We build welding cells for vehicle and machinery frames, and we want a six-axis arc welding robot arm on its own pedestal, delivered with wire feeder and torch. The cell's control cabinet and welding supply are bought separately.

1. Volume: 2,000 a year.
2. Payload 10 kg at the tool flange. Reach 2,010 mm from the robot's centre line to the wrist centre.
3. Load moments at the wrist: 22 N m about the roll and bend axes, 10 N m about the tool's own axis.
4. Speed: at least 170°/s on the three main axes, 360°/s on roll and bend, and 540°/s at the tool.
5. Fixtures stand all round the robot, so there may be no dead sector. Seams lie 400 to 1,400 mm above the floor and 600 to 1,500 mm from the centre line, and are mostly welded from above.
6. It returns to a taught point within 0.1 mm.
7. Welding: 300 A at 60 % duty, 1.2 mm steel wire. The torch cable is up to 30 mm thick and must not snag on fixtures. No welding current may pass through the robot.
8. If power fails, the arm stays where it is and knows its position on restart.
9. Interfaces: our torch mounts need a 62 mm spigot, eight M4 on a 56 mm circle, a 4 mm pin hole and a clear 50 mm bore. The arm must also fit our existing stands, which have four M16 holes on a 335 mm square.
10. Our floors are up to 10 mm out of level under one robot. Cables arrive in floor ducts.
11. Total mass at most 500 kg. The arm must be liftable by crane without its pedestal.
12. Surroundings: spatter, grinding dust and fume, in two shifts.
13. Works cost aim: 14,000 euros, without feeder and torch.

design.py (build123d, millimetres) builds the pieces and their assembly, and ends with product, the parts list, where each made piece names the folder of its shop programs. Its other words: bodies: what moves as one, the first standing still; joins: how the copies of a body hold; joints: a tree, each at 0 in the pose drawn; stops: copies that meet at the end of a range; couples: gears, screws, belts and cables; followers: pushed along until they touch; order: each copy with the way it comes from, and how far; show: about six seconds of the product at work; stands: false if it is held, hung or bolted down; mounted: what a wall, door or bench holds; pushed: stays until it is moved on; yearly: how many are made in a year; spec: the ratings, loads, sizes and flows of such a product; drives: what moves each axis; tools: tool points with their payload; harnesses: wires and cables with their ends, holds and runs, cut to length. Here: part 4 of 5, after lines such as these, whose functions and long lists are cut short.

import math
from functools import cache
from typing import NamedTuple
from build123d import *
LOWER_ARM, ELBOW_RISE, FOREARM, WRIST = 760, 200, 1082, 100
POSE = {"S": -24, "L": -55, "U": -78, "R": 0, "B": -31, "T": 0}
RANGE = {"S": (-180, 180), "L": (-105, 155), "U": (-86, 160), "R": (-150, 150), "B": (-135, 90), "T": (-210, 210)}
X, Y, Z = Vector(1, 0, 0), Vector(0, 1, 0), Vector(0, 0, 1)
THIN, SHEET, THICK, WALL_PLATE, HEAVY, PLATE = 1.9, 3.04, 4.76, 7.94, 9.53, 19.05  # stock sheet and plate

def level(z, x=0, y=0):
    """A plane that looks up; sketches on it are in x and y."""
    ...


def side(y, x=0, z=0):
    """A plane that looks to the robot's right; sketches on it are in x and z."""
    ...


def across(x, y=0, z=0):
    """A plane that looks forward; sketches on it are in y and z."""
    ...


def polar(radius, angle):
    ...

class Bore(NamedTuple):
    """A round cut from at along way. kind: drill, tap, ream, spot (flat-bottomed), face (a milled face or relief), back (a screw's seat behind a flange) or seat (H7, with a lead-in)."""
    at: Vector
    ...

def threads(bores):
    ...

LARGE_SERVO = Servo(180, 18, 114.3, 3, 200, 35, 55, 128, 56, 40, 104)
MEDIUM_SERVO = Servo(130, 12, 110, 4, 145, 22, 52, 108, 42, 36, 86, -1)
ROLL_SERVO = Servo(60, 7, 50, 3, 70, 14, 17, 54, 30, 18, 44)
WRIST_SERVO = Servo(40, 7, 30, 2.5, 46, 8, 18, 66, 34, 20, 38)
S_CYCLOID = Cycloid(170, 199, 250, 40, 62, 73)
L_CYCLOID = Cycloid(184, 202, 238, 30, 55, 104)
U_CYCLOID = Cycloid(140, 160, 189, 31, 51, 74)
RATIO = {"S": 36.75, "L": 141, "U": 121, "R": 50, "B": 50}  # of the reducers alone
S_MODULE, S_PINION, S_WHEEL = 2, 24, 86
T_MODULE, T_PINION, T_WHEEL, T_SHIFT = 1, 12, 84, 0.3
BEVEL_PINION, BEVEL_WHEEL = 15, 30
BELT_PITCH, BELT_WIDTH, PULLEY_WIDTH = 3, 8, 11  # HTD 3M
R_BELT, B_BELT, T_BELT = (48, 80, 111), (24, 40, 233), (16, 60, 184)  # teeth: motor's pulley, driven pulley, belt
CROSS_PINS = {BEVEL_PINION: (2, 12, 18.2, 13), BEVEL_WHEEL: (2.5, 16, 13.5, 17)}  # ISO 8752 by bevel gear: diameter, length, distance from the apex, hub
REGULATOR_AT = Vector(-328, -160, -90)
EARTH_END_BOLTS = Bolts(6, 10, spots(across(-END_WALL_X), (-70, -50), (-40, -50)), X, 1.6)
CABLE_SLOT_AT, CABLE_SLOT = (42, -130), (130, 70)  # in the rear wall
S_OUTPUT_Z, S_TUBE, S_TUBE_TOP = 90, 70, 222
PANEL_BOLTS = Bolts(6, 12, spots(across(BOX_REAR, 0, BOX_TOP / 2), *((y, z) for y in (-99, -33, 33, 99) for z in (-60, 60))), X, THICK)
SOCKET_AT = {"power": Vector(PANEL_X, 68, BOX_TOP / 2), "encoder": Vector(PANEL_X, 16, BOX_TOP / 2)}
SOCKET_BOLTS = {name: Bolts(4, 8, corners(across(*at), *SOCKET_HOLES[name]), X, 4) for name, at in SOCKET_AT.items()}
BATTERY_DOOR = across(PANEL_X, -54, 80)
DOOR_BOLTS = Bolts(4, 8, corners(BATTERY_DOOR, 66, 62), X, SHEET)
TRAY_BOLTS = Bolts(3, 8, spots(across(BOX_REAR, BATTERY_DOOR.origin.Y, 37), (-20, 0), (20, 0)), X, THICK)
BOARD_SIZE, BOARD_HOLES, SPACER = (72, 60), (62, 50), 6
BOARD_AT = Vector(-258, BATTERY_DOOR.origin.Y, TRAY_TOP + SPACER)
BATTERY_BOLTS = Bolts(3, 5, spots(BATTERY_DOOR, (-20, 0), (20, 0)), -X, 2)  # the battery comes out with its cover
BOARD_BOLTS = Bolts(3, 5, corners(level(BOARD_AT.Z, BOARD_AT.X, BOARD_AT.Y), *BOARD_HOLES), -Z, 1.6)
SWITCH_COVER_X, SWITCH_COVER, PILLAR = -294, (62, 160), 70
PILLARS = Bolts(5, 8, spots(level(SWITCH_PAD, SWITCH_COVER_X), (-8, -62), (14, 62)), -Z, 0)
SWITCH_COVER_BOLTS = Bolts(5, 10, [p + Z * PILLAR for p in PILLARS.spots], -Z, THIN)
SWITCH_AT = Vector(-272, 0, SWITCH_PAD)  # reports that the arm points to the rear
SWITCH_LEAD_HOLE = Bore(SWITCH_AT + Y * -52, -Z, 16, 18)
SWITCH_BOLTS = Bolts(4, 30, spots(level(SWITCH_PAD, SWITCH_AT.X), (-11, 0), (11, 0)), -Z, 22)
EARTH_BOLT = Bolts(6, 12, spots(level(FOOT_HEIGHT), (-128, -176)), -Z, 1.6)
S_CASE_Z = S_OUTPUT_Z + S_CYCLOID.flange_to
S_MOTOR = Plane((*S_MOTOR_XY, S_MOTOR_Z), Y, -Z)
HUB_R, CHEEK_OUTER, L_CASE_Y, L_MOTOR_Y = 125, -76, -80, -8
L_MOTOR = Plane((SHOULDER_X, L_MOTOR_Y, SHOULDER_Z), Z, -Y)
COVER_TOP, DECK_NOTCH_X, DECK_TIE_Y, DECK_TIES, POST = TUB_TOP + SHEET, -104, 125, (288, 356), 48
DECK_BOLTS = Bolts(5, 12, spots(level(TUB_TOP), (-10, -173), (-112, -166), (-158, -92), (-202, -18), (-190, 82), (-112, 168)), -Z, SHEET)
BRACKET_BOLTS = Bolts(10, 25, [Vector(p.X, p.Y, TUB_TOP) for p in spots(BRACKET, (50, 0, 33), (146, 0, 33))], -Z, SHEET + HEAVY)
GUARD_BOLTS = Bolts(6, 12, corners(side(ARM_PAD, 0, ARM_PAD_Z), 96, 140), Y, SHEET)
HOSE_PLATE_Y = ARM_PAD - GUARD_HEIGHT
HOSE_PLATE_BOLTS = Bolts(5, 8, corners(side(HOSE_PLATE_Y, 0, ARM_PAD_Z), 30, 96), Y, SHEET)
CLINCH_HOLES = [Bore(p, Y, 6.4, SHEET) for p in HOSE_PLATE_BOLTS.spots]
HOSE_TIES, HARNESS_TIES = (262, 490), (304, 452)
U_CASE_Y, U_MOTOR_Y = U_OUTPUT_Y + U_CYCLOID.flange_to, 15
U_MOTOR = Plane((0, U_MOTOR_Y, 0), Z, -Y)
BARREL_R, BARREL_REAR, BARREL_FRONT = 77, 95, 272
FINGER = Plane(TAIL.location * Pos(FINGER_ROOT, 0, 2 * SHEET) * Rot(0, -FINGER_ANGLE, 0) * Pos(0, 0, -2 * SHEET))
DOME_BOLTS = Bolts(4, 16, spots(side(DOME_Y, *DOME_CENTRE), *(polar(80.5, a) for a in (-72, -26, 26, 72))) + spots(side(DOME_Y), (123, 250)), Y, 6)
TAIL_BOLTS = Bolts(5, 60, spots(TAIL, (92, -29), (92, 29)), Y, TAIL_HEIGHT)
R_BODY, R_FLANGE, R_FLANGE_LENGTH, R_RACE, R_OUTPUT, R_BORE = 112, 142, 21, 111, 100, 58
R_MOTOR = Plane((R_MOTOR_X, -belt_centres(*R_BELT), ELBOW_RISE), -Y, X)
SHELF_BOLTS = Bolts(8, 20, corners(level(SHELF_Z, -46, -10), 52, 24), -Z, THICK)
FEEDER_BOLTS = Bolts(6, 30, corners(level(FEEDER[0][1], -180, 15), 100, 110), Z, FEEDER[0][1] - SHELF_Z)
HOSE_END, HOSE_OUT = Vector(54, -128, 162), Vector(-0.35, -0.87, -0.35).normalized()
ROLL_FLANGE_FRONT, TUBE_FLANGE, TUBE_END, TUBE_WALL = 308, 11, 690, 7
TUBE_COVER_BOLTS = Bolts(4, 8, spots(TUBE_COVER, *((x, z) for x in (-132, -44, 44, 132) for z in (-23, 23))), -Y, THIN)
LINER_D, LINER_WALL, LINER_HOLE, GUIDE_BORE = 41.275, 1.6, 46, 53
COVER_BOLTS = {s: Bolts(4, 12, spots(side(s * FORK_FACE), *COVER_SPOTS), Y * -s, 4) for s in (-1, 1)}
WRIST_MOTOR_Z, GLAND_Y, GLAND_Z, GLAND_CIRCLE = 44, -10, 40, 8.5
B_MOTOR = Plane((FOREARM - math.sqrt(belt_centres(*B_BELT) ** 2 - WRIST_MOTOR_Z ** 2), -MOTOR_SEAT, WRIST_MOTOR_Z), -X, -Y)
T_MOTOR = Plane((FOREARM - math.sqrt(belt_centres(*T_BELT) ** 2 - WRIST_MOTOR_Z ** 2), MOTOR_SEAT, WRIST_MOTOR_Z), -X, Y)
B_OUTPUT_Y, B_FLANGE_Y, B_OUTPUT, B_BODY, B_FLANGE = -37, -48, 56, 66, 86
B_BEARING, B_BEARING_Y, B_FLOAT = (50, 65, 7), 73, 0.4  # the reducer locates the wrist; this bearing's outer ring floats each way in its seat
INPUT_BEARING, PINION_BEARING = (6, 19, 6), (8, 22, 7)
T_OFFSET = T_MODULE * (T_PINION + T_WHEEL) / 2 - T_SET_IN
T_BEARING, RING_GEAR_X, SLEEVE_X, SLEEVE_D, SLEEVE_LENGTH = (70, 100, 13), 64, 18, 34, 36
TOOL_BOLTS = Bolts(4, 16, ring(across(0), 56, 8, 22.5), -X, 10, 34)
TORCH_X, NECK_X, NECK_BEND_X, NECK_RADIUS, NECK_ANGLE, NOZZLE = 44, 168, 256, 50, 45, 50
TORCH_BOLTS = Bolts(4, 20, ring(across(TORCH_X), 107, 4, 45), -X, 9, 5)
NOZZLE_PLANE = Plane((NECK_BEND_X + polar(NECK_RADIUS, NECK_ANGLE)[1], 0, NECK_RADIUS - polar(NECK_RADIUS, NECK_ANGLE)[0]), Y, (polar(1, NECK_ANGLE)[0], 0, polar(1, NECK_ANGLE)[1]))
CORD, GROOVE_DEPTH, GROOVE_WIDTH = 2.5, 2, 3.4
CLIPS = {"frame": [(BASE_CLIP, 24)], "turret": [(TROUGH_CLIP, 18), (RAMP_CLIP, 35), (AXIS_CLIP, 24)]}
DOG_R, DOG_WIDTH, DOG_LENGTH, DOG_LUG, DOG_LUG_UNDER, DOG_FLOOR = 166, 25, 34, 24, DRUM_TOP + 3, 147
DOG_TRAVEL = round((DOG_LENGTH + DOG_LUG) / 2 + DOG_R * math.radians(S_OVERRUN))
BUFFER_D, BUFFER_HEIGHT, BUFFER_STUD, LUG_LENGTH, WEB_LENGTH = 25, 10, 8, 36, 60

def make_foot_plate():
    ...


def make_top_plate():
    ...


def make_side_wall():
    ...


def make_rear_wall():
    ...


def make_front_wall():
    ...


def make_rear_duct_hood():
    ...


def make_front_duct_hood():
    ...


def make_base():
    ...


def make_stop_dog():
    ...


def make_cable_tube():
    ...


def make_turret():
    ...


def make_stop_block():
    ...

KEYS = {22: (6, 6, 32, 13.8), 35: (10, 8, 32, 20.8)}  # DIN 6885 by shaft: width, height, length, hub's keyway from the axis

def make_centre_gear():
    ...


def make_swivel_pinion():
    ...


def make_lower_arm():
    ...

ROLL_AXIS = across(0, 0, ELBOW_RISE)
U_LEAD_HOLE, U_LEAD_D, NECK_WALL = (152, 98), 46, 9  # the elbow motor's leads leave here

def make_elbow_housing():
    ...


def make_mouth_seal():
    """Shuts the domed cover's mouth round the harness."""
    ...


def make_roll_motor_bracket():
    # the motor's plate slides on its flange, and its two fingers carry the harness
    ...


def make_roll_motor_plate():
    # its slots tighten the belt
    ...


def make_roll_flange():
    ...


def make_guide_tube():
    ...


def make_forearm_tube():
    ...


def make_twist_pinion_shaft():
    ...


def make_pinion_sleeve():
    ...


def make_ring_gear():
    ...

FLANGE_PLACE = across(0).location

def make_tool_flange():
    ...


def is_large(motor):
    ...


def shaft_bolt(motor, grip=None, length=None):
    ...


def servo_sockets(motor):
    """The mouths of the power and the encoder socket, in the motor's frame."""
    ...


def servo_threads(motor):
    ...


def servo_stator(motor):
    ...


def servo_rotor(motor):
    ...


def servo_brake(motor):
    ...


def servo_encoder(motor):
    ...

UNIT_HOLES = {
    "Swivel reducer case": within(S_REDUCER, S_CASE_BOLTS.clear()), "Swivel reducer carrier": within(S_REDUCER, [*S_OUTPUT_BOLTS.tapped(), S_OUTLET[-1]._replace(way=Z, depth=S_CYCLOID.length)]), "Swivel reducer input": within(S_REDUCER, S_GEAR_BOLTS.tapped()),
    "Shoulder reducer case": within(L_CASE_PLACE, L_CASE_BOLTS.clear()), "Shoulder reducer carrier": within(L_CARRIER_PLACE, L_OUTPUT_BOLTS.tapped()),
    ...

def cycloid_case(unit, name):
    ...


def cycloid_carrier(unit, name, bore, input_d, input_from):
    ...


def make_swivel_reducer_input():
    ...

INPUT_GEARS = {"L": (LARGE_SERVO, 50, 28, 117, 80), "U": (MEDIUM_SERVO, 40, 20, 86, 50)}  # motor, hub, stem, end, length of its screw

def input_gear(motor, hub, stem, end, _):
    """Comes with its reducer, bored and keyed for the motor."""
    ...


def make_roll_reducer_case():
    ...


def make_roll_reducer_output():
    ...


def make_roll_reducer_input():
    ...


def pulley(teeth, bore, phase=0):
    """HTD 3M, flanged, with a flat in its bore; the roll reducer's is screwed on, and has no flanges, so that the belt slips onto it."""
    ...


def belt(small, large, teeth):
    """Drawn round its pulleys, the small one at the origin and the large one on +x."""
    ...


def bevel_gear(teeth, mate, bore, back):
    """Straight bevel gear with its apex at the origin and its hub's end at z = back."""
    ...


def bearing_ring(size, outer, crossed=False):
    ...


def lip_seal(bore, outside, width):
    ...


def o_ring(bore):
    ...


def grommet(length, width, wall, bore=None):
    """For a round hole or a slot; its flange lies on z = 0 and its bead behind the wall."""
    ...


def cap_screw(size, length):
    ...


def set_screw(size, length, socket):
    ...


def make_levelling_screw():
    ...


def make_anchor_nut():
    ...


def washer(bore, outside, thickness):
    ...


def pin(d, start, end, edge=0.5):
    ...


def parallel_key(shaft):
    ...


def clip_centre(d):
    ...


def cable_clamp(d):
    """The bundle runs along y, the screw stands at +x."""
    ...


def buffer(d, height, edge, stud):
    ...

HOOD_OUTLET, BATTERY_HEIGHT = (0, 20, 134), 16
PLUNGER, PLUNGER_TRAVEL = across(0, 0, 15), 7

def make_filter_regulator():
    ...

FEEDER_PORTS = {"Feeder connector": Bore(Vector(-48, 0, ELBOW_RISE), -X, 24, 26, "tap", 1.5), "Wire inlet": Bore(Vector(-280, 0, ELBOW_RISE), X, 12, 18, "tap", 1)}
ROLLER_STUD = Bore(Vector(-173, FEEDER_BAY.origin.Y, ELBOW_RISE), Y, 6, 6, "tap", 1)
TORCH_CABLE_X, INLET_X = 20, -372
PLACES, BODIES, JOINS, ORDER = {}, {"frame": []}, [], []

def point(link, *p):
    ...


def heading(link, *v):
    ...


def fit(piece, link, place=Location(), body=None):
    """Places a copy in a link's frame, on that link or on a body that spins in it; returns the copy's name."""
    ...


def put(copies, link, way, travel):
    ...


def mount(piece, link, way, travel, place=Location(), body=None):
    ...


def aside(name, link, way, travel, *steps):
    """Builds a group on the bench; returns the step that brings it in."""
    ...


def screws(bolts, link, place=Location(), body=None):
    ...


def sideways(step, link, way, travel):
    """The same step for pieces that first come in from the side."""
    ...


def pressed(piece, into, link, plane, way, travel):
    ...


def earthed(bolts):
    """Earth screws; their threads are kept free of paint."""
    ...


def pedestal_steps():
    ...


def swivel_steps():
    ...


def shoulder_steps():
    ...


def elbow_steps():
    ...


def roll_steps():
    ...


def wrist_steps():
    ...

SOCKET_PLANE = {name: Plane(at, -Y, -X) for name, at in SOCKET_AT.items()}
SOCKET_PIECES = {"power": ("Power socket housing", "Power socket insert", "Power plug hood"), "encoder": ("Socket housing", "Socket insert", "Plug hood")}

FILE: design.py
def closing_steps():
    panel = aside("connector plate", "frame", -X, 140, {"put": [fit("Connector plate", "frame")]},
                  *[step for name, plane in SOCKET_PLANE.items() for step in (put([fit(piece, "frame", plane) for piece in SOCKET_PIECES[name][:2]], "frame", -X, 30), screws(SOCKET_BOLTS[name], "frame"))],
                  mount("Board tray", "frame", X, 20), screws(TRAY_BOLTS, "frame"), put([fit("Board spacer", "frame", Pos(p - Z * SPACER)) for p in BOARD_BOLTS.spots], "frame", Z, 10),
                  mount("Encoder board", "frame", Z, 20, Pos(BOARD_AT)), screws(BOARD_BOLTS, "frame"))
    battery = aside("battery", "frame", -X, 30, {"put": [fit("Battery cover", "frame")]}, mount("Battery", "frame", X, 20, BATTERY_DOOR), screws(BATTERY_BOLTS, "frame"))
    guard = aside("harness cover", "lower arm", -Y, 50, {"put": [fit("Harness cover", "lower arm")]}, *[pressed("Clinch nut", "Harness cover-1", "lower arm", Plane(hole.at + Y * SHEET, X, Y), Y, 10) for hole in CLINCH_HOLES])
    return [pressed("Base grommet", "Base-1", "frame", Pos(SWITCH_LEAD_HOLE.at), Z, 30),
            put([fit("Zone switch", "frame", Pos(SWITCH_AT)), fit("Switch plunger", "frame", Pos(SWITCH_AT), "plunger")], "frame", Z, 40), screws(SWITCH_BOLTS, "frame"), panel, screws(PANEL_BOLTS, "frame"), battery, screws(DOOR_BOLTS, "frame"),
            put([fit("Pillar", "frame", Pos(p)) for p in PILLARS.spots], "frame", Z, 15), mount("Switch cover", "frame", Z, 80), screws(SWITCH_COVER_BOLTS, "frame"),
            *earthed(EARTH_BOLT),
            sideways(mount("Deck cover", "turret", Z, 50), "turret", -X, 260), screws(DECK_BOLTS, "turret"), mount("Lifting bracket", "turret", Z, 40), {**screws(BRACKET_BOLTS, "turret"), "travel": 240},
            mount("Domed cover", "elbow", -Y, 70), screws(DOME_BOLTS, "elbow"), screws(TAIL_BOLTS, "elbow"), mount("Tube cover", "forearm", Y, 20), screws(TUBE_COVER_BOLTS, "forearm"),
            mount("Right fork cover", "forearm", -Y, 30), screws(COVER_BOLTS[-1], "forearm"), mount("Left fork cover", "forearm", Y, 30), screws(COVER_BOLTS[1], "forearm"),
            guard, screws(GUARD_BOLTS, "lower arm"), mount("Hose plate", "lower arm", -Y, 20), screws(HOSE_PLATE_BOLTS, "lower arm"),
            put([fit(SOCKET_PIECES[name][2], "frame", plane) for name, plane in SOCKET_PLANE.items()], "frame", -X, 50)]


def welding_steps():
    feeder = aside("feeder", "elbow", Z, 140, {"put": [fit("Feeder case", "elbow"), fit("Feeder drive", "elbow")]}, mount("Feed rollers", "elbow", -Y, 110), mount("Feeder window", "elbow", -Y, 20), mount("Feeder panel", "elbow", -Y, 20),
                   mount("Wire inlet", "elbow", -X, 30), put([fit(name, "elbow") for name in ("Feeder connector", "Hose coupling", "Hose elbow")], "elbow", X, 40))
    JOINS.append(["Feeder panel-1", "Feeder case-1", "glue"])
    torch = [fit("Collision box", "flange"), fit("Torch neck", "flange"), fit("Gas nozzle", "flange", NOZZLE_PLANE)]
    return [mount("Torch adapter", "flange", X, 20, FLANGE_PLACE), screws(TOOL_BOLTS, "flange"), put(torch, "flange", X, 30), screws(TORCH_BOLTS, "flange"),
            mount("Feeder bracket", "elbow", -X, 80), screws(SHELF_BOLTS, "elbow"), mount("Feeder foot", "elbow", Z, 20), feeder, screws(FEEDER_BOLTS, "elbow")]


for stage in (pedestal_steps, swivel_steps, shoulder_steps, elbow_steps, roll_steps, wrist_steps, closing_steps, welding_steps):
    ORDER.extend(stage())

# ================================================================ wiring
# Rails, all from the controller cabinet, which holds the drivers and the stop circuit and is left out:
#   motors    200 V three-phase, one servo amplifier an axis: L 20 A, S and U 12 A, R, B and T 1.6 A at the rated torques, and up to three times that for a second;
#             power socket (L on its 40 A contacts, S and U on those of 16 A) > arm harness (bundled, L's PTFE wires bear 24 A and those of S and U 14 A) > each stator
#   brakes    24 V, one output an axis, 0.3 to 1 A, dropped with the amplifiers by the stop circuit; power socket > arm harness
#   encoders  24 V 0.2 A and one twisted RS-485 pair an axis; encoder socket > board (step-down converter to 5.1 V 0.7 A, fuses, 3.6 V back-up battery) > arm harness; 4.9 V reach the wrist
#   screens   each screen's drain wire has a pin at both ends; the board joins them, and its four screws earth them to the connector plate
#   zone      24 V input that opens while the arm points to the rear; encoder socket > board > switch
#   earth     one core to each stator; the plugs' earth contacts > connector plate; works earth > pedestal > base
# From the welding supply, also left out: 300 A at 60 % duty, 42 V and signals for the feeder, gas, blow-out air and two spare hoses for water; all in the welding hose.
# Works air passes the regulator on its way to the fixture's clamps.
MOTOR_WIRES = {"S": ("2.5 mm2 flex", 12, 0.5), "L": ("4 mm2 flex PTFE", 20, 1), "U": ("2.5 mm2 flex", 12, 0.5), **{axis: ("0.5 mm2 flex PTFE", 1.6, 0.3) for axis in "RBT"}}  # wire, amps, the brake's amps
ENCODER_NETS = {axis: ["ENC_5V", "GND", f"{axis}_DATA_A", f"{axis}_DATA_B", "BACKUP", "SCREEN"] for axis in POSE}
ENCODER_PLUGS = {"J2": "SLUR", "J6": "BT"}
SOCKET_NETS = ["+24V", "GND", "ZONE_A", "ZONE_B", *(net for nets in ENCODER_NETS.values() for net in nets[2:4]), "SCREEN"]
WRIST_LEADS = {"T encoder": 45, "B encoder": 135, "B power": 225, "T power": 315}  # each has its own hole in the gland, at this angle
CONDUIT, HOSE = 35, 43  # outside diameters


def led(link, *points):
    return [point(link, p) for p in points]


def sleeved(*via):
    return {"via": list(via), "cover": "sleeve"}


def hold(link, at, along, **how):
    return {**how, "at": point(link, at), "along": heading(link, along)}


def clipped(copy, link, k):
    plane, d = CLIPS[link][k]
    return hold(link, plane.offset(clip_centre(d)).origin, plane.y_dir, by=copy)


def end(link, at, out, by, **how):
    return {**how, "by": by, "at": point(link, at), "out": heading(link, out)}


def motor_ends(axis, link, plane, motor, name, copy):
    kinds = ("M23 6", "M12 8") if is_large(motor) else ("Micro-Fit 2x3", "JST PA 6")
    parts = ("stator" if is_large(motor) else "brake", "encoder")
    mouths = [Plane(plane.location * mouth.location) for mouth in servo_sockets(motor)]
    return {f"{axis} {use}": end(link, mouth.origin, mouth.z_dir, kind, on=f"{name} motor {part}-{copy}", row=heading(link, mouth.x_dir), keyed="by the branch's length and label", fitted_in_place=axis in "UBT")
            for use, mouth, kind, part in zip(("power", "encoder"), mouths, kinds, parts)}


SOCKET_KIND = {"power": {"by": "heavy-duty 36", "amps": 40}, "encoder": {"by": "heavy-duty 42", "amps": 10}}  # amps: of its largest contacts


def socket_end(name):
    housing, insert, _ = SOCKET_PIECES[name]
    return end("frame", SOCKET_AT[name] + X * 12, X, **SOCKET_KIND[name], on=f"{housing}-1", drawn=f"{insert}-1", fitted_in_place=True)


def motor_wires(axis):
    """The power socket's poles count from the 40 A module; the brakes come last."""
    (wire, amps, brake), k = MOTOR_WIRES[axis], "LSURBT".index(axis)
    pins = [("U", 4 * k + 1, f"{wire} red", amps), ("V", 4 * k + 2, f"{wire} white", amps), ("PE", 4 * k + 4, f"{wire} green-yellow", 0),
            ("BRAKE_A", 25 + 2 * k, "0.34 mm2 flex PTFE orange", brake), ("BRAKE_B", 26 + 2 * k, "0.34 mm2 flex PTFE blue", brake), ("W", 4 * k + 3, f"{wire} black", amps)]
    return [[f"{axis}_{net}", f"power.{pole}", f"{axis} power.{n + 1}", kind, load] for n, (net, pole, kind, load) in enumerate(pins)]


def wrist_lead(name, angle, length, *bay):
    """Lies along the torch liner at this angle, and winds round it as the forearm rolls."""
    y, z = polar((LINER_D + GUIDE_BORE) / 4, angle)
    via = ["liner", length, *led("forearm", *((x, y, z) for x in (220, 270, 320))), f"{name} gland", *bay, name]
    return {"via": via, "cover": "braid"} if "power" in name else via


UNDER_COVER_Y, ON_PLATE_Y = HOSE_PLATE_Y + SHEET + CONDUIT / 2, HOSE_PLATE_Y - SHEET - HOSE / 2
ARM_HARNESS = {
    "name": "Arm", "after": "Bearing retainer-1",
    "ends": {"power": socket_end("power"), **{ref: {"board": "Encoder board-1", "ref": ref, "out": Y} for ref in ENCODER_PLUGS},
             **motor_ends("S", "turret", S_MOTOR, MEDIUM_SERVO, "Medium", 1), **motor_ends("L", "turret", L_MOTOR, LARGE_SERVO, "Large", 1), **motor_ends("U", "elbow", U_MOTOR, MEDIUM_SERVO, "Medium", 2),
             **motor_ends("R", "elbow", R_MOTOR, ROLL_SERVO, "Roll", 1), **motor_ends("B", "forearm", B_MOTOR, WRIST_SERVO, "Wrist", 1), **motor_ends("T", "forearm", T_MOTOR, WRIST_SERVO, "Wrist", 2)},
    "holds": {"base": clipped("Cable clamp 24-2", "frame", 0), "axis": clipped("Cable clamp 24-1", "turret", 2), "trough": clipped("Cable clamp 18-1", "turret", 0), "ramp": clipped("Cable clamp 35-1", "turret", 1),
              **{name: hold("turret", (DECK_NOTCH_X + 2 * SHEET + 13, DECK_TIE_Y, z), Z, tie="Deck cover-1", after="Deck cover-1") for name, z in zip(("deck", "swivel"), DECK_TIES)},
              "shoulder": hold("turret", (-6, 62, 606), (-0.5, 1, 0)),
              **{f"arm {k + 1}": hold("lower arm", (0, UNDER_COVER_Y, z), Z, tie="Harness cover-1", after="Harness cover-1") for k, z in enumerate(HARNESS_TIES)},
              "mouth": hold("elbow", FINGER.from_local_coords((38, 0, SHEET + CONDUIT / 2)), FINGER.x_dir, tie="Roll motor bracket-1"),
              "barrel": hold("elbow", (174, -48, 153), Y, tie="Roll motor bracket-1"), "neck": hold("elbow", (138, 74, 92), (-1, 1.4, -0.2)),
              "liner": hold("elbow", (164, 14, ELBOW_RISE + 23), X, tie="Torch liner-1", after="@torch liner"),
              **{f"{name} gland": hold("forearm", across(TUBE_END - 5, GLAND_Y, GLAND_Z).from_local_coords(polar(GLAND_CIRCLE / 2, angle)), X, by="Cable gland-1") for name, angle in WRIST_LEADS.items()}},
    "runs": [sleeved("power", 262, *led("frame", (-250, 72, 62), (-200, 50, 30), (-150, 16, 26)), "base"), sleeved("J2", 220, *led("frame", (-262, 14, 34), (-222, 30, 30), (-160, 14, 26)), "base"), ["J6", 195, *led("frame", (-236, 10, 32), (-200, 26, 28), (-150, 10, 26)), "base"],
             # The leads lie loose and greased in their sleeve, so that each twists by itself along 460 of axis S: 390 degrees a metre, where the stiffest bears 420.
             sleeved("base", 595, *led("frame", (-56, 6, 24), (-14, 2, 38), (0, 0, 90), (0, 0, 222)), *led("turret", (10, 5, 400)), "axis"),
             sleeved("axis", 100, "shoulder", 295, *led("turret", (-50, 112, 540), (-76, 124, 440)), "swivel", DECK_TIES[1] - DECK_TIES[0], "deck", 250, *led("turret", (-110, 112, 222), (-158, 56, 212)), "trough"),
             sleeved("shoulder", 120, "L power"), ["shoulder", 205, "L encoder"], sleeved("swivel", 110, "S power"), ["swivel", 205, "S encoder"],
             sleeved("trough", 360, *led("turret", (-140, -84, 208), (-90, -120, 204), (-10, -122, 202), (54, -126, 230)), "ramp"),
             {"via": ["ramp", 560, *led("lower arm", (-120, -186, -58), (-56, -206, -36), (0, -214, 20), (28, -216, 110), (18, -217, 211)), "arm 1", HARNESS_TIES[1] - HARNESS_TIES[0], "arm 2", 570,
                      *led("lower arm", (-30, -216, 530), (-96, -210, 586), (-116, -204, 650), (-70, -198, 712), (-7, -194, 732), (65, -180, 721)), "mouth"], "cover": "grey sleeve 34"},
             ["mouth", 140, *led("elbow", (142, -100, 142)), "barrel"], ["mouth", 125, "R power"], ["mouth", 125, "R encoder"],
             sleeved("barrel", 155, *led("elbow", (166, -6, 130), (152, 34, 98)), "neck", 100, "U power"), ["neck", 170, "U encoder"],
             {"via": ["barrel", 185, *led("elbow", (164, -10, 152), (136, 24, 166), (124, 30, 200)), "liner"], "cover": "braid"},
             wrist_lead("B power", 96, 555, 90), wrist_lead("B encoder", 78, 560, 95), wrist_lead("T encoder", 60, 555, 245, *led("forearm", (742, 28, 50), (800, 54, 50))), wrist_lead("T power", 42, 555, 230, *led("forearm", (742, 28, 38), (800, 54, 38)))],
    "wires": [wire for axis in POSE for wire in motor_wires(axis)],
    "cables": [{"kind": "3x2x0.14 twisted-pair screened robot cable", "d": 4.7, "from": ref, "to": f"{axis} encoder",
                "cores": [[net, str(6 * k + n + 1), str(n + 1), colour, 0.11 * (n < 2)] for n, (net, colour) in enumerate(zip(ENCODER_NETS[axis], ("red", "black", "blue", "white", "orange", "grey")))]} for ref, axes in ENCODER_PLUGS.items() for k, axis in enumerate(axes)],
}


def leads(name, after, first, ref, run, wires):
    """A small harness from a unit to a plug on the board."""
    return {"name": name, "after": after, "ends": {"unit": first, "board": {"board": "Encoder board-1", "ref": ref}}, "runs": [{"via": ["unit", *run, "board"], "cover": "twisted"}],
            "wires": [[net, f"unit.{n + 1}", f"board.{n + 1}", f"AWG24 {colour}", amps] for n, (net, colour, amps) in enumerate(wires)]}


def cables(*kinds):
    return {"cables": [{"kind": kind, "d": d, "from": "a", "to": "b"} for kind, d in kinds]}


def supply(name, cores, first, length, *points):
    """Goes into the pedestal, down inside it and out under the rear hood to the floor duct."""
    y = points[-1][1]
    way = led("frame", *points, (-226, y, -134), (-130, y, -200), (-120, y, -340), (-226, y, -456), (-320, y, -505))
    return {"name": name, "ends": {"a": first, "b": end("frame", (-400, y, -518), X, "open")}, "runs": [["a", length, *way, "b"]], **cores}


def supply_cable(name, kind, d, *run):
    housing, _, plug = SOCKET_PIECES[name]
    hood = end("frame", SOCKET_PLANE[name].from_local_coords(HOOD_OUTLET), -X, **SOCKET_KIND[name], on=f"{housing}-1", drawn=f"{plug}-1")
    return supply(f"Controller {name} cable", cables((kind, d)), hood, *run)


AIR_HOSE = cables(("blue PU hose 8x5", 8))
# The welding cores are rated by duty cycle (70 mm2 400 A, 50 mm2 315 A at 60 %), so no steady current is given
HOSE_CORES = {"wires": [["WELD", "a.1", "b.1", "70 mm2 flex black"]], **cables(("12x0.5 robot cable", 11), ("4x2.5 robot cable", 11), *[("black PU hose 12x6", 12)] * 4)}
JACKET_END, JACKET_OUT = Vector(306, -380, -212), Vector(-1, 0, 1.1)  # below here the hose wears a heavy jacket, and lies loose on the floor
HOSE_PACK = {
    "name": "Welding hose", **HOSE_CORES,
    "ends": {"a": end("frame", JACKET_END, JACKET_OUT, "open"), "b": end("elbow", HOSE_END, HOSE_OUT, "mould", on="Hose elbow-1")},
    "holds": {f"plate {k + 1}": hold("lower arm", (0, ON_PLATE_Y, z), Z, tie="Hose plate-1") for k, z in enumerate(HOSE_TIES)},
    "runs": [sleeved("a", 1080, *led("frame", (172, -380, -70), (52, -370, 74)), *led("lower arm", (-313, -290, -208), (-206, -270, -101), (-91, -264, -26), (-13, -264, 43), (18, -264, 148)),
                     "plate 1", HOSE_TIES[1] - HOSE_TIES[0], "plate 2", 620, *led("lower arm", (-36, -260, 590), (-70, -250, 694), (-63, -236, 771), (-18, -220, 825)), *led("elbow", (-30, -212, 108), (22, -184, 134)), "b")],
}
HOSE_SLACK = {
    "name": "Welding hose on the floor", **HOSE_CORES,
    "ends": {"a": end("frame", (-466, -429, -507), X, "open"), "b": end("frame", JACKET_END, -JACKET_OUT, "open")},
    "runs": [{"via": ["a", 1030, *led("frame", (-21, -423, -509), (185, -423, -503), (310, -390, -440), (352, -380, -310)), "b"], "cover": "sleeve 46"}],
}
TORCH_CABLE = {
    "name": "Torch cable", "after": "Collision box-1",
    "ends": {"a": end("elbow", (TORCH_CABLE_X, 0, ELBOW_RISE), X, "fitting", on="Feeder connector-1"), "b": end("flange", X * TORCH_X, -X, "mould", on="Collision box-1")},
    "runs": [sleeved("a", 1230, *led("forearm", (260, -4, -6), (500, 0, -14), (700, 0, -6), (900, 0, -8), (1060, 0, 4)), "b")],
    "wires": [["WELD", "a.1", "b.1", "50 mm2 flex black"]],
    **cables(("black PU hose 6x4", 6), ("PTFE hose 5x2", 5), ("2x0.25 robot cable", 4)),  # gas, wire liner, collision switch
}
WIRE_CONDUIT = {
    "name": "Wire conduit", **cables(("black PTFE hose 11x5", 11)),
    "ends": {"a": end("elbow", (INLET_X, 0, ELBOW_RISE), -X, "fitting", on="Wire inlet-1"), "b": end("elbow", (-589, 0, -59), (0.2, 0, 1), "open", body="elbow")},
    "runs": [["a", 368, *led("elbow", (-441, 0, 180), (-504, 0, 126), (-556, 0, 47)), "b"]],
}
HARNESSES = [
    ARM_HARNESS,
    {"name": "Encoder link", "after": "Encoder board-1", "ends": {"unit": socket_end("encoder"), "board": {"board": "Encoder board-1", "ref": "J1"}}, "runs": [["unit", 155, *led("frame", (-262, 4, 80), (-250, -36, 84)), "board"]],
     "cables": [{"kind": "8x2x0.14 twisted-pair screened cable", "d": 6, "from": "unit", "to": "board",
                 "cores": [[net, str(n + 1), str(n + 1), colour, 0.2 * (n < 2)] for n, (net, colour) in enumerate(zip(SOCKET_NETS, ["red", "black", "yellow", "brown", *["blue", "white"] * 6, "grey"]))]}]},
    leads("Battery lead", "Encoder board-1", end("frame", BATTERY_DOOR.from_local_coords((-9, 18, BATTERY_HEIGHT)), X, "lead", on="Battery-1"), "J3", [130, *led("frame", (-262, -76, 104), (-246, -84, 80), (-270, -78, 60))], [("CELL_A", "red", 0.01), ("GND", "black", 0.01)]),
    leads("Zone lead", "Zone switch-1", end("frame", SWITCH_AT + Vector(0, -25, 12), -Y, "lead", on="Zone switch-1"), "J5", [165, *led("frame", (-272, -52, 148), (-272, -52, 124), (-284, -36, 92))], [("ZONE_A", "yellow", 0.1), ("ZONE_B", "brown", 0.1)]),
    {"name": "Earth lead", "runs": [["base", 255, *led("frame", (-200, -176, 30), (-262, -130, 10), (-252, -84, -22)), "pedestal"]], "wires": [["PE", "base.1", "pedestal.1", "6 mm2 green-yellow"]],
     "ends": {"base": end("frame", EARTH_BOLT.spots[0], (-1, 0.1, 0), "ring M6", on="Base-1", row=Z), "pedestal": end("frame", EARTH_END_BOLTS.spots[0], -Y, "ring M6", on="Rear wall-1", row=-X)}},
    supply("Works earth", {"wires": [["PE", "a.1", "b.1", "6 mm2 green-yellow"]]}, end("frame", EARTH_END_BOLTS.spots[1], Y, "ring M6", on="Rear wall-1", row=-X), 800, (-250, 20, -62), (-262, 42, -112)),
    supply_cable("power", "4x6+8x2.5+24x0.75 cable", 24, 1240, (-510, 72, 70), (-545, 72, -10), (-490, 70, -100), (-340, 62, -130)),
    supply_cable("encoder", "8x2x0.25 twisted-pair screened cable", 14, 1220, (-505, 24, 70), (-535, 34, -10), (-480, 34, -96), (-340, 24, -130)),
    supply("Air line", AIR_HOSE, end("frame", REGULATOR_AT + Y * -46, -Y, "fitting", on="Filter regulator-1"), 1030, (-300, -240, -104), (-270, -190, -134), (-284, -60, -134), (-256, -6, -130)),
    {"name": "Fixture air line", **AIR_HOSE, "ends": {"a": end("frame", REGULATOR_AT + Y * 46, Y, "fitting", on="Filter regulator-1"), "b": end("frame", (400, -40, -518), -X, "open")},
     "runs": [["a", 960, *led("frame", (-322, -50, -96), (-282, 2, -112), (-226, 6, -114), (-60, -20, -160), (90, -40, -400), (226, -40, -464), (320, -40, -508)), "b"]]},
    HOSE_PACK, HOSE_SLACK, TORCH_CABLE, WIRE_CONDUIT,
]


# ================================================================ list of pieces
BLUE, GREY, BLACK = "#2648ab paint", "#3b4048 paint", "black paint"
STEEL, PRESSING, LIGHT_CAST, BAR, LAMINATE = "mild steel S235", "steel DC01", "aluminium A356", "aluminium 6061-T6", "phenolic laminate"

MADE = {
    "Foot plate": (STEEL, GREY), "Top plate": (STEEL, GREY), "Side wall": (STEEL, GREY), "Rear wall": (STEEL, GREY), "Front wall": (STEEL, GREY), "Rear duct hood": (PRESSING, GREY), "Front duct hood": (PRESSING, GREY),
    "Base": ("cast iron", BLUE), "Connector plate": (PRESSING, "zinc steel"), "Battery cover": (PRESSING, "zinc steel"), "Board tray": (PRESSING, "zinc steel"), "Encoder board": ("FR4", "green"), "Switch cover": (PRESSING, BLUE), "Cable tube": ("steel C45", "blackened steel"),
    "Turret": ("ductile iron", BLUE), "Deck cover": (PRESSING, BLUE), "Lifting bracket": (STEEL, "#ded672 paint"), "Stop block": (STEEL, "zinc steel"), "Centre gear": ("alloy steel 42CrMo4", "steel"), "Swivel pinion": ("alloy steel 42CrMo4", "steel"),
    "Lower arm": ("ductile iron", BLUE), "Harness cover": (PRESSING, BLUE), "Hose plate": (PRESSING, "#777b80 paint"),
    "Elbow housing": (LIGHT_CAST, BLUE), "Domed cover": (LIGHT_CAST, BLUE), "Rear cap": (LIGHT_CAST, BLUE), "Roll motor bracket": (PRESSING, "zinc steel"), "Feeder bracket": (STEEL, GREY),
    "Roll flange": (BAR, BLUE), "Guide tube": (BAR, "aluminium"), "Forearm tube": (LIGHT_CAST, BLUE), "Fork": (LIGHT_CAST, BLUE), "Right fork cover": (LIGHT_CAST, BLUE), "Left fork cover": (LIGHT_CAST, BLUE),
    "Motor plate": (PRESSING, "zinc steel"), "Bearing retainer": (PRESSING, "zinc steel"),
    "Wrist body": (LIGHT_CAST, BLUE), "Trunnion": ("steel C45", "steel"), "Twist input shaft": ("steel C45", "steel"), "Twist pinion shaft": ("alloy steel 42CrMo4", "steel"), "Pinion sleeve": (BAR, "aluminium"),
    "Ring gear": ("alloy steel 42CrMo4", "steel"), "Tool flange": ("steel C45", "blackened steel"), "Clamp ring": ("steel C45", BLUE), "Torch adapter": (LAMINATE, "black plastic"),
    "Stop dog": (STEEL, "zinc steel"), "Roll motor plate": (PRESSING, "zinc steel"), "Mouth seal": ("rubber", "black rubber"), "Torch liner": (LAMINATE, "black plastic"), "Tube cover": (PRESSING, BLUE),
}


def bought(name, material=None, finish=None, grams=None, holes=(), **more):
    entry = {"bought": name, "material": material, "finish": finish, "grams": grams, "threads": threads(holes), **more}
    return {key: value for key, value in entry.items() if value}


def stud(d, pitch, length):
    return {"male": True, "d": d, "pitch": pitch, "from": [0, 0, 0], "to": [0, 0, -length]}


def stud_for(hole):
    return [{**thread, "male": True} for thread in threads([hole._replace(depth=hole.depth - 1)])]


def servo_pieces(name, motor, rating, grams):
    unit = f"AC servo motor 200 V, {rating}, with 24 V spring brake and absolute encoder"
    return {f"{name} stator": bought(unit, "steel", BLACK, 0.55 * grams, servo_threads(motor)), f"{name} rotor": bought(unit, "steel", "steel", 0.25 * grams, shaft_bolt(motor).tapped()),
            f"{name} brake": bought(unit, "steel", BLACK, 0.17 * grams), f"{name} encoder": bought(unit, "aluminium", BLACK, 0.03 * grams)}


def reducer_pieces(name, unit, **grams):
    return {f"{name} {part}": bought(unit, "alloy steel", BLUE if part == "case" and name[0] in "SE" else "steel", mass, UNIT_HOLES.get(f"{name} {part}", [])) for part, mass in grams.items()}


FEEDER_UNIT, TORCH_UNIT = "robot wire feeder, four rollers, 42 V, 1 to 25 m/min", "robot MAG torch 350 A, 45 degree neck, with collision box"
CONNECTORS = {"power": ("heavy-duty connector 16B, modular, 36 poles (4 of 40 A, 8 of 16 A, 24 of 10 A), lever lock", (160, 110, 380)), "encoder": ("heavy-duty connector 10B, 42 poles of 10 A, EMC hood, lever lock", (130, 80, 320))}
OUTLET_UNIT = "torch connection 500 A with gas valve and angled hose coupling"
SEALS = {"70x90x10": ("nbr", 65), "50x72x8": ("fkm", 38), "40x62x7": ("fkm", 27), "80x88x4": ("nbr", 8), "55x63x5": ("nbr", 7)}  # those of FKM run at motor speed
PIECES = {
    **{name: {"folder": name.lower().replace(" ", "_"), "material": material, "finish": finish} for name, (material, finish) in MADE.items()},
    **{name: bought("ISO4762 " + name.split()[1], finish="blackened steel") for name in PLACES if name.startswith("Screw M")},
    **servo_pieces("Large motor", LARGE_SERVO, "2.9 kW, 18.6 N m, 4500 rpm", 19000), **servo_pieces("Medium motor", MEDIUM_SERVO, "1.3 kW, 8.3 N m, 4500 rpm", 8600),
    **servo_pieces("Roll motor", ROLL_SERVO, "200 W, 0.64 N m, 6000 rpm", 1400), **servo_pieces("Wrist motor", WRIST_SERVO, "150 W, 0.48 N m, 6000 rpm", 800),
    **reducer_pieces("Swivel reducer", "cycloidal reducer, hollow, 36.75 to 1, 1176 N m, with main bearings", case=8000, carrier=11500, input=1300),
    **reducer_pieces("Shoulder reducer", "cycloidal reducer, 141 to 1, 1600 N m, with main bearings and input gear", case=6500, carrier=15500, input=700),
    **reducer_pieces("Elbow reducer", "cycloidal reducer, 121 to 1, 784 N m, with main bearings and input gear", case=3000, carrier=6300, input=400),
    **reducer_pieces("Roll reducer", "strain wave reducer, large-bore unit 32, 50 to 1, 60 N m, bore 58, with crossed roller bearing on 111: tilting 580 N m in use, 1800 N m at a stop", case=2200, output=1100, input=400),
    **reducer_pieces("Bend reducer", "strain wave reducer, flat unit 20, 50 to 1, 27 N m", case=560, output=240, input=150),
    **{f"Pulley {teeth}": bought(f"timing pulley HTD 3M, {teeth} teeth, 8 mm belt", "aluminium", "aluminium") for drive in (R_BELT, B_BELT, T_BELT) for teeth in drive[:2]},
    **{f"Belt {teeth * BELT_PITCH}": bought(f"timing belt HTD 3M, 8 wide, endless, {teeth} teeth", "rubber", "black rubber", 0.05 * teeth, flexible=True) for _, _, teeth in (R_BELT, B_BELT, T_BELT)},
    "Bevel wheel": bought("bevel gear, module 1, 30 teeth, case-hardened, bore 8 with pin hole", "alloy steel", "steel"),
    "Bevel pinion": bought("bevel gear, module 1, 15 teeth, case-hardened, bore 6 with pin hole", "alloy steel", "steel"),
    **{f"Spring pin {d}x{length}": bought(f"slotted spring pin ISO 8752 {d} x {length}, heavy duty", "spring steel", "blackened steel", flexible=True) for d, length, _, _ in CROSS_PINS.values()},
    **{f"{name} {part} ring": bought(unit, "bearing steel", "steel") for part in ("outer", "inner") for name, unit in  # the ball bearings are sealed on both sides
       (("Bearing 608", "BEARING 608"), ("Bearing 626", "BEARING 626"), ("Bend bearing", "thin section bearing 50 x 65 x 7, radial, 6.1 kN"), ("Flange bearing", "crossed roller bearing 70 x 100 x 13, split outer ring, 27.7 kN"))},
    **{f"Seal {size}": bought(f"rotary shaft seal {size.replace('x', ' x ')}, type A, {lip}", "rubber", "black rubber", grams) for size, (lip, grams) in SEALS.items()},
    **{name: bought(f"ORING {name.split()[1]}x{CORD}", "rubber NBR", "black rubber") for name in PLACES if name.startswith("O-ring")},
    **{f"{name} grommet": bought(f"push-in rubber cable bush for {hole}", "rubber", "black rubber", flexible=True) for name, hole in (("Slot", "a 130 x 70 slot, 8 mm wall"), ("Base", "a 16 mm hole, 18 mm wall"), ("Elbow", "a 46 mm hole, 9 mm wall, bore 14"),
                                                                                                                               ("Tube", "a 63 mm tube, bore 44"), ("Fork", "a 46 mm hole, bore 42"))},
    **{f"Key {w}": bought(f"parallel key DIN6885 A {w} x {h} x {length}, steel C45", "steel C45", "steel") for w, h, length, _ in KEYS.values()},
    **{f"Cable clamp {d}": bought(f"cable clamp, heavy one-piece loop, {d} mm, 15 wide, M6", "PA6", "black plastic") for d in (18, 24, 35)},
    "Sealing cap": bought("sealing end cap 34 x 7, nbr", "rubber", "black rubber", 8), "Hole plug": bought("sealing end cap 14 x 6, nbr", "rubber", "black rubber", 1), "Small plug": bought("sealing end cap 8 x 4, nbr", "rubber", "black rubber", 0.3),
    "Grease plug": bought("taper screw plug DIN906 M10x1, steel, hexagon socket 5", STEEL, "blackened steel", 3.9, threads=[stud(10, 1, 8)]),
    "Outlet plug": bought("taper screw plug DIN906 M16x1.5, steel, hexagon socket 8", STEEL, "blackened steel", 13, threads=[stud(16, 1.5, 10)]),
    "Clinch nut": bought("CLINCH M5"), "Set screw M5x16": bought("ISO4026 M5x16"), "Set screw M6x6": bought("ISO4026 M6x6"), "Sleeve shim": bought("shim ring DIN988 22 x 32 x 0.5", "steel", "steel"), "Dowel 12x30": bought("ISO2338 12x30"), "Dowel 6x16": bought("ISO2338 6x16"), "Dowel 4x10": bought("ISO2338 4x10"),
    "Pinion washer": bought("shaft end washer 6.6 x 30 x 3", "steel", "blackened steel"), "Pulley washer": bought("shaft end washer 3.2 x 11 x 1", "steel", "zinc steel"), "Large pulley washer": bought("shaft end washer 3.2 x 18 x 1", "steel", "zinc steel"),
    "Levelling screw": bought("ISO4017 M16x80", finish="blackened steel"), "Anchor rod": bought("ROD M16x75"), "Anchor washer": bought("ISO7089 M16"), "Anchor nut": bought("ISO4032 M16"), "Earth washer": bought("ISO7089 M6"),
    "Pillar": bought("hexagon standoff M5 x 70, male and female", "steel", "zinc steel", threads=[stud(5, 0.8, 8), *threads([Bore(Z * PILLAR, -Z, 5, 12, "tap", 0.8)])]),
    "Board spacer": bought("hexagon standoff M3 x 6, male and female", "brass", "brass", threads=[stud(3, 0.5, 4), *threads([Bore(Z * SPACER, -Z, 3, 5, "tap", 0.5)])]),
    "Cable gland": bought("cable gland M20x1.5, 7 to 13 mm", "PA6", "black plastic", 10, threads=[stud(20, 1.5, 9)]),
    "Rubber buffer": bought("rubber buffer 20 x 25, stud M6", "rubber", "black rubber", 14, threads=[stud(6, 1, 10)]),
    "Stop buffer": bought("stop buffer 25 x 10, polyurethane of 95 Shore A on a steel plate, stud M6", "rubber", "black rubber", 16, threads=[stud(6, 1, BUFFER_STUD)]),
    **{piece: bought(unit, *made_of, mass) for name, (unit, grams) in CONNECTORS.items() for piece, mass, made_of in zip(SOCKET_PIECES[name], grams, (("aluminium",) * 2, ("PC", "grey plastic"), ("aluminium",) * 2))},
    "Battery": bought("lithium battery pack 3.6 V 5 Ah, two primary AA cells, with fuse and leads", "ABS", "black plastic", 44),
    **{name: bought("limit switch with spring plunger, normally closed, 24 V 2 A, opens after 2 of its 7 mm", *rest) for name, *rest in (("Zone switch", "zinc", "black plastic", 100), ("Switch plunger", "steel", "steel", 10))},
    "Filter regulator": bought("air filter regulator G1/4, 10 bar, with gauge and wall bracket", "aluminium", "#d8d8d2 paint", 620),
    "Feeder case": bought(FEEDER_UNIT, "PC", "#c8432b plastic", 1300, [*FEEDER_BOLTS.tapped(), *FEEDER_PORTS.values()]), "Feeder drive": bought(FEEDER_UNIT, "aluminium", "black plastic", 2400, [ROLLER_STUD]), "Feeder window": bought(FEEDER_UNIT, "PC", "clear", 80),
    "Feeder panel": bought("self-adhesive keypad of the wire feeder, with lid latch", "PC", "black plastic", 30), "Feeder foot": bought("insulating plate of the wire feeder", "PA6-GF30", "black plastic", 350),
    "Feed rollers": bought("feed roll set for 1.2 mm steel wire, on its carrier", "steel", "dark steel", 360, threads=stud_for(ROLLER_STUD)),
    "Wire inlet": bought("quick coupling for the wire conduit, M12x1", "brass", "nickel", 120, threads=stud_for(FEEDER_PORTS["Wire inlet"])),
    "Feeder connector": bought(OUTLET_UNIT, "PA6", "black plastic", 600, threads=stud_for(FEEDER_PORTS["Feeder connector"])), "Hose coupling": bought(OUTLET_UNIT, "PA6", "#d8391e plastic", 120), "Hose elbow": bought(OUTLET_UNIT, "PA6", "black plastic", 350),
    "Collision box": bought(TORCH_UNIT, "aluminium", "black plastic", 950), "Torch neck": bought(TORCH_UNIT, "stainless steel", "dark steel", 330), "Gas nozzle": bought(TORCH_UNIT, "copper", "brass", 90),
}


def hinge(name, on, moves, link, at, axis):
    joint = {"name": name, "type": "hinge", "on": on, "moves": moves, "at": point(link, at), "axis": heading(link, axis)}
    return {**joint, "range": [limit - POSE[name] for limit in RANGE[name]]} if name in RANGE else joint


ORIGIN = Vector()
# The ranges are the controller's; S, L and U meet their stops just beyond them.
JOINTS = [
    hinge("S", "frame", "turret", "turret", Z * S_CASE_Z, Z), hinge("L", "turret", "lower arm", "lower arm", Y * L_CASE_Y, Y), hinge("U", "lower arm", "elbow", "elbow", Y * U_CASE_Y, -Y),
    hinge("R", "elbow", "forearm", "forearm", X * (BARREL_FRONT + 16), X), hinge("B", "forearm", "wrist", "wrist", ORIGIN, -Y), hinge("T", "wrist", "flange", "flange", X * -17, X),
    *[hinge(name, link, name, link, plane.origin, axis) for name, link, plane, axis in (
        ("S input", "turret", level(S_CASE_Z), Z), ("S rotor", "turret", S_MOTOR, Z), ("L rotor", "turret", L_MOTOR, Y), ("U rotor", "elbow", U_MOTOR, -Y), ("R input", "elbow", ROLL_AXIS.offset(BARREL_FRONT - 11), X), ("R rotor", "elbow", R_MOTOR, X),
        ("B input", "forearm", side(B_FLANGE_Y - 10, FOREARM), -Y), ("B rotor", "forearm", B_MOTOR, -Y), ("T pinion", "wrist", across(38, T_OFFSET), X), ("T input", "wrist", side(B_BEARING_Y), Y), ("T rotor", "forearm", T_MOTOR, Y))],
    {"name": "plunger", "type": "slide", "on": "frame", "moves": "plunger", "at": point("frame", SWITCH_AT + PLUNGER.offset(28).origin), "axis": X, "range": [-PLUNGER_TRAVEL, 0]},
    {"name": "dog", "type": "slide", "on": "frame", "moves": "dog", "at": point("frame", -DOG_R, 0, DOG_FLOOR + 4), "axis": Y, "range": [-DOG_TRAVEL, DOG_TRAVEL], "lifts_off": True},  # it lies in its slot, and the turret keeps it in
]
COUPLES = [
    {"follows": "S input", "drive": "S", "ratio": -RATIO["S"], "between": ["Swivel reducer input-1", "Swivel reducer carrier-1"], "unit": True},
    {"follows": "S rotor", "drive": "S input", "ratio": -S_WHEEL / S_PINION, "between": ["Swivel pinion-1", "Centre gear-1"]},
    {"follows": "L rotor", "drive": "L", "ratio": RATIO["L"], "between": ["Shoulder reducer input-1", "Shoulder reducer carrier-1"], "unit": True},
    {"follows": "U rotor", "drive": "U", "ratio": -RATIO["U"], "between": ["Elbow reducer input-1", "Elbow reducer carrier-1"], "unit": True},
    {"follows": "R input", "drive": "R", "ratio": -RATIO["R"], "between": ["Roll reducer input-1", "Roll reducer output-1"], "unit": True},
    {"follows": "R rotor", "drive": "R input", "between": ["Pulley 48-1", "Pulley 80-1"], "belt": "Belt 333-1"},
    {"follows": "B input", "drive": "B", "ratio": -RATIO["B"], "between": ["Bend reducer input-1", "Bend reducer output-1"], "unit": True},
    {"follows": "B rotor", "drive": "B input", "between": ["Pulley 24-1", "Pulley 40-1"], "belt": "Belt 699-1"},
    {"follows": "T pinion", "drive": "T", "ratio": -T_WHEEL / T_PINION, "between": ["Twist pinion shaft-1", "Ring gear-1"]},
    {"follows": "T input", "drive": "T pinion", "ratio": -BEVEL_WHEEL / BEVEL_PINION, "between": ["Bevel pinion-1", "Bevel wheel-1"]},
    {"follows": "T rotor", "drive": "T input", "between": ["Pulley 16-1", "Pulley 60-1"], "belt": "Belt 552-1"},  # this motor also turns 60 / 16 times B's angle to keep T still
]
# Motor torque x ratio x efficiency (0.8 cycloidal and geared, 0.67 strain wave), or the gearing's rating where that is less.
DRIVES = [{"joint": joint, "by": [f"{motor} stator-{copy}", f"{motor} rotor-{copy}"], "rated": rated, "peak": peak, "speed": speed, "brake": True, **more} for joint, motor, copy, rated, peak, speed, more in (
    ("S", "Medium motor", 1, 850, 2350, 197, {}), ("L", "Large motor", 1, 1600, 4000, 190, {}), ("U", "Medium motor", 2, 784, 1960, 210, {}),
    ("R", "Roll motor", 1, 35, 105, 410, {}), ("B", "Wrist motor", 1, 26, 56, 410, {}), ("T", "Wrist motor", 2, 15, 25, 610, {"with": "B"}))]

if __name__ == "__main__":
    assembly = Compound(children=[
        *[place * piece for piece in [make_side_wall()] for place in PLACES["Side wall"]],  # Side wall
        *[place * piece for piece in [make_rear_wall()] for place in PLACES["Rear wall"]],  # Rear wall
        *[place * piece for piece in [make_front_wall()] for place in PLACES["Front wall"]],  # Front wall
        *[place * piece for piece in [make_foot_plate()] for place in PLACES["Foot plate"]],  # Foot plate
        *[place * piece for piece in [make_top_plate()] for place in PLACES["Top plate"]],  # Top plate
        *[place * piece for piece in [make_levelling_screw()] for place in PLACES["Levelling screw"]],  # Levelling screw
        *[place * piece for piece in [pin(16, -75, 0)] for place in PLACES["Anchor rod"]],  # Anchor rod
        *[place * piece for piece in [washer(17, 30, 3)] for place in PLACES["Anchor washer"]],  # Anchor washer
        *[place * piece for piece in [make_anchor_nut()] for place in PLACES["Anchor nut"]],  # Anchor nut
        *[place * piece for piece in [make_rear_duct_hood()] for place in PLACES["Rear duct hood"]],  # Rear duct hood
        *[place * piece for piece in [cap_screw(6, 10)] for place in PLACES["Screw M6x10"]],  # Screw M6x10
        *[place * piece for piece in [make_front_duct_hood()] for place in PLACES["Front duct hood"]],  # Front duct hood
        *[place * piece for piece in [make_filter_regulator()] for place in PLACES["Filter regulator"]],  # Filter regulator
        *[place * piece for piece in [grommet(*CABLE_SLOT, WALL_PLATE)] for place in PLACES["Slot grommet"]],  # Slot grommet
        *[place * piece for piece in [washer(6.4, 12, 1.6)] for place in PLACES["Earth washer"]],  # Earth washer
        *[place * piece for piece in [pin(12, 0, 30, 1.2)] for place in PLACES["Dowel 12x30"]],  # Dowel 12x30
        *[place * piece for piece in [cycloid_case(S_CYCLOID, "Swivel reducer case")] for place in PLACES["Swivel reducer case"]],  # Swivel reducer case
        *[place * piece for piece in [cycloid_carrier(S_CYCLOID, "Swivel reducer carrier", S_TUBE + 0.3, 98, 40)] for place in PLACES["Swivel reducer carrier"]],  # Swivel reducer carrier
        *[place * piece for piece in [make_swivel_reducer_input()] for place in PLACES["Swivel reducer input"]],  # Swivel reducer input
        *[place * piece for piece in [o_ring(195)] for place in PLACES["O-ring 195"]],  # O-ring 195
        *[place * piece for piece in [o_ring(69)] for place in PLACES["O-ring 69"]],  # O-ring 69
        *[place * piece for piece in [make_centre_gear()] for place in PLACES["Centre gear"]],  # Centre gear
        *[place * piece for piece in [cap_screw(5, 20)] for place in PLACES["Screw M5x20"]],  # Screw M5x20
        *[place * piece for piece in [make_turret()] for place in PLACES["Turret"]],  # Turret
        *[place * piece for piece in [set_screw(10, 8, 5)] for place in PLACES["Grease plug"]],  # Grease plug
        *[place * piece for piece in [cable_clamp(18)] for place in PLACES["Cable clamp 18"]],  # Cable clamp 18
        *[place * piece for piece in [cable_clamp(24)] for place in PLACES["Cable clamp 24"]],  # Cable clamp 24
        *[place * piece for piece in [cap_screw(6, 12)] for place in PLACES["Screw M6x12"]],  # Screw M6x12
        *[place * piece for piece in [cable_clamp(35)] for place in PLACES["Cable clamp 35"]],  # Cable clamp 35
        *[place * piece for piece in [lip_seal(70, 90, 10)] for place in PLACES["Seal 70x90x10"]],  # Seal 70x90x10
        *[place * piece for piece in [cap_screw(10, 40)] for place in PLACES["Screw M10x40"]],  # Screw M10x40
        *[place * piece for piece in [make_base()] for place in PLACES["Base"]],  # Base
        *[place * piece for piece in [make_stop_dog()] for place in PLACES["Stop dog"]],  # Stop dog
        *[place * piece for piece in [set_screw(16, 10, 8)] for place in PLACES["Outlet plug"]],  # Outlet plug
        *[place * piece for piece in [cap_screw(12, 40)] for place in PLACES["Screw M12x40"]],  # Screw M12x40
        *[place * piece for piece in [make_cable_tube()] for place in PLACES["Cable tube"]],  # Cable tube
        *[place * piece for piece in [grommet(63, 63, 6, 44)] for place in PLACES["Tube grommet"]],  # Tube grommet
        *[place * piece for piece in [cap_screw(5, 14)] for place in PLACES["Screw M5x14"]],  # Screw M5x14
        *[place * piece for piece in [servo_stator(MEDIUM_SERVO)] for place in PLACES["Medium motor stator"]],  # Medium motor stator
        *[place * piece for piece in [servo_brake(MEDIUM_SERVO)] for place in PLACES["Medium motor brake"]],  # Medium motor brake
        *[place * piece for piece in [servo_encoder(MEDIUM_SERVO)] for place in PLACES["Medium motor encoder"]],  # Medium motor encoder
        *[place * piece for piece in [servo_rotor(MEDIUM_SERVO)] for place in PLACES["Medium motor rotor"]],  # Medium motor rotor
        *[place * piece for piece in [parallel_key(MEDIUM_SERVO.shaft)] for place in PLACES["Key 6"]],  # Key 6
        *[place * piece for piece in [make_swivel_pinion()] for place in PLACES["Swivel pinion"]],  # Swivel pinion
        *[place * piece for piece in [washer(6.6, 30, 3)] for place in PLACES["Pinion washer"]],  # Pinion washer
        *[place * piece for piece in [cap_screw(6, 16)] for place in PLACES["Screw M6x16"]],  # Screw M6x16
        *[place * piece for piece in [cap_screw(16, 40)] for place in PLACES["Screw M16x40"]],  # Screw M16x40
        *[place * piece for piece in [cap_screw(8, 25)] for place in PLACES["Screw M8x25"]],  # Screw M8x25
        *[place * piece for piece in [cycloid_case(L_CYCLOID, "Shoulder reducer case")] for place in PLACES["Shoulder reducer case"]],  # Shoulder reducer case
        *[place * piece for piece in [cycloid_carrier(L_CYCLOID, "Shoulder reducer carrier", 29, 50, 63)] for place in PLACES["Shoulder reducer carrier"]],  # Shoulder reducer carrier
        *[place * piece for piece in [o_ring(198)] for place in PLACES["O-ring 198"]],  # O-ring 198
        *[place * piece for piece in [o_ring(36)] for place in PLACES["O-ring 36"]],  # O-ring 36
        *[place * piece for piece in [lip_seal(50, 72, 8)] for place in PLACES["Seal 50x72x8"]],  # Seal 50x72x8
        *[place * piece for piece in [cap_screw(10, 45)] for place in PLACES["Screw M10x45"]],  # Screw M10x45
        *[place * piece for piece in [make_lower_arm()] for place in PLACES["Lower arm"]],  # Lower arm
        *[place * piece for piece in [buffer(BUFFER_D, BUFFER_HEIGHT, 1, BUFFER_STUD)] for place in PLACES["Stop buffer"]],  # Stop buffer
        *[place * piece for piece in [cap_screw(10, 55)] for place in PLACES["Screw M10x55"]],  # Screw M10x55
        *[place * piece for piece in [servo_stator(LARGE_SERVO)] for place in PLACES["Large motor stator"]],  # Large motor stator
        *[place * piece for piece in [servo_brake(LARGE_SERVO)] for place in PLACES["Large motor brake"]],  # Large motor brake
        *[place * piece for piece in [servo_encoder(LARGE_SERVO)] for place in PLACES["Large motor encoder"]],  # Large motor encoder
        *[place * piece for piece in [servo_rotor(LARGE_SERVO)] for place in PLACES["Large motor rotor"]],  # Large motor rotor
        *[place * piece for piece in [parallel_key(LARGE_SERVO.shaft)] for place in PLACES["Key 10"]],  # Key 10
        *[place * piece for piece in [input_gear(*INPUT_GEARS["L"])] for place in PLACES["Shoulder reducer input"]],  # Shoulder reducer input
        *[place * piece for piece in [cap_screw(8, 80)] for place in PLACES["Screw M8x80"]],  # Screw M8x80
        *[place * piece for piece in [cap_screw(12, 30)] for place in PLACES["Screw M12x30"]],  # Screw M12x30
        *[place * piece for piece in [make_stop_block()] for place in PLACES["Stop block"]],  # Stop block
        *[place * piece for piece in [cap_screw(6, 30)] for place in PLACES["Screw M6x30"]],  # Screw M6x30
        *[place * piece for piece in [buffer(20, 25, 4, 10)] for place in PLACES["Rubber buffer"]],  # Rubber buffer
        *[place * piece for piece in [cycloid_case(U_CYCLOID, "Elbow reducer case")] for place in PLACES["Elbow reducer case"]],  # Elbow reducer case
        *[place * piece for piece in [cycloid_carrier(U_CYCLOID, "Elbow reducer carrier", 21, 40, 35)] for place in PLACES["Elbow reducer carrier"]],  # Elbow reducer carrier
        *[place * piece for piece in [o_ring(156)] for place in PLACES["O-ring 156"]],  # O-ring 156
        *[place * piece for piece in [o_ring(124)] for place in PLACES["O-ring 124"]],  # O-ring 124
        *[place * piece for piece in [cap_screw(10, 80)] for place in PLACES["Screw M10x80"]],  # Screw M10x80
        *[place * piece for piece in [make_elbow_housing()] for place in PLACES["Elbow housing"]],  # Elbow housing
        *[place * piece for piece in [cap_screw(8, 60)] for place in PLACES["Screw M8x60"]],  # Screw M8x60
        *[place * piece for piece in [grommet(U_LEAD_D, U_LEAD_D, NECK_WALL, 14)] for place in PLACES["Elbow grommet"]],  # Elbow grommet
        *[place * piece for piece in [lip_seal(40, 62, 7)] for place in PLACES["Seal 40x62x7"]],  # Seal 40x62x7
        *[place * piece for piece in [input_gear(*INPUT_GEARS["U"])] for place in PLACES["Elbow reducer input"]],  # Elbow reducer input
        *[place * piece for piece in [cap_screw(6, 50)] for place in PLACES["Screw M6x50"]],  # Screw M6x50
        *[place * piece for piece in [cap_screw(8, 30)] for place in PLACES["Screw M8x30"]],  # Screw M8x30
        *[place * piece for piece in [make_roll_reducer_case()] for place in PLACES["Roll reducer case"]],  # Roll reducer case
        *[place * piece for piece in [make_roll_reducer_output()] for place in PLACES["Roll reducer output"]],  # Roll reducer output
        *[place * piece for piece in [make_roll_reducer_input()] for place in PLACES["Roll reducer input"]],  # Roll reducer input
        *[place * piece for piece in [pulley(R_BELT[1], R_BORE, 180 / R_BELT[1])] for place in PLACES["Pulley 80"]],  # Pulley 80
        *[place * piece for piece in [cap_screw(3, 16)] for place in PLACES["Screw M3x16"]],  # Screw M3x16
        *[place * piece for piece in [servo_stator(ROLL_SERVO)] for place in PLACES["Roll motor stator"]],  # Roll motor stator
        *[place * piece for piece in [servo_brake(ROLL_SERVO)] for place in PLACES["Roll motor brake"]],  # Roll motor brake
        *[place * piece for piece in [servo_encoder(ROLL_SERVO)] for place in PLACES["Roll motor encoder"]],  # Roll motor encoder
        *[place * piece for piece in [servo_rotor(ROLL_SERVO)] for place in PLACES["Roll motor rotor"]],  # Roll motor rotor
        *[place * piece for piece in [make_roll_motor_bracket()] for place in PLACES["Roll motor bracket"]],  # Roll motor bracket
        *[place * piece for piece in [make_roll_motor_plate()] for place in PLACES["Roll motor plate"]],  # Roll motor plate
        *[place * piece for piece in [make_mouth_seal()] for place in PLACES["Mouth seal"]],  # Mouth seal
        *[place * piece for piece in [cap_screw(5, 30)] for place in PLACES["Screw M5x30"]],  # Screw M5x30
        *[place * piece for piece in [cap_screw(4, 8)] for place in PLACES["Screw M4x8"]],  # Screw M4x8
        *[place * piece for piece in [pulley(R_BELT[0], ROLL_SERVO.shaft)] for place in PLACES["Pulley 48"]],  # Pulley 48
        *[place * piece for piece in [washer(3.2, 18, 1)] for place in PLACES["Large pulley washer"]],  # Large pulley washer
        *[place * piece for piece in [cap_screw(3, 8)] for place in PLACES["Screw M3x8"]],  # Screw M3x8
        *[place * piece for piece in [make_roll_flange()] for place in PLACES["Roll flange"]],  # Roll flange
        *[place * piece for piece in [make_guide_tube()] for place in PLACES["Guide tube"]],  # Guide tube
        *[place * piece for piece in [belt(*R_BELT)] for place in PLACES["Belt 333"]],  # Belt 333
        *[place * piece for piece in [cap_screw(5, 16)] for place in PLACES["Screw M5x16"]],  # Screw M5x16
        *[place * piece for piece in [make_forearm_tube()] for place in PLACES["Forearm tube"]],  # Forearm tube
        *[place * piece for piece in [cap_screw(6, 25)] for place in PLACES["Screw M6x25"]],  # Screw M6x25
        *[place * piece for piece in [pin(6, 0, 16)] for place in PLACES["Dowel 6x16"]],  # Dowel 6x16
        *[place * piece for piece in [make_tool_flange()] for place in PLACES["Tool flange"]],  # Tool flange
        *[place * piece for piece in [bearing_ring(T_BEARING, True, True)] for place in PLACES["Flange bearing outer ring"]],  # Flange bearing outer ring
        *[place * piece for piece in [bearing_ring(T_BEARING, False, True)] for place in PLACES["Flange bearing inner ring"]],  # Flange bearing inner ring
        *[place * piece for piece in [make_ring_gear()] for place in PLACES["Ring gear"]],  # Ring gear
        *[place * piece for piece in [cap_screw(3, 14)] for place in PLACES["Screw M3x14"]],  # Screw M3x14
        *[place * piece for piece in [pin(4, 0, 10)] for place in PLACES["Dowel 4x10"]],  # Dowel 4x10
        *[place * piece for piece in [make_pinion_sleeve()] for place in PLACES["Pinion sleeve"]],  # Pinion sleeve
        *[place * piece for piece in [bearing_ring(PINION_BEARING, True)] for place in PLACES["Bearing 608 outer ring"]],  # Bearing 608 outer ring
        *[place * piece for piece in [bearing_ring(PINION_BEARING, False)] for place in PLACES["Bearing 608 inner ring"]],  # Bearing 608 inner ring
        *[place * piece for piece in [make_twist_pinion_shaft()] for place in PLACES["Twist pinion shaft"]],  # Twist pinion shaft
        *[place * piece for piece in [bevel_gear(BEVEL_WHEEL, BEVEL_PINION, 8, SLEEVE_X)] for place in PLACES["Bevel wheel"]],  # Bevel wheel
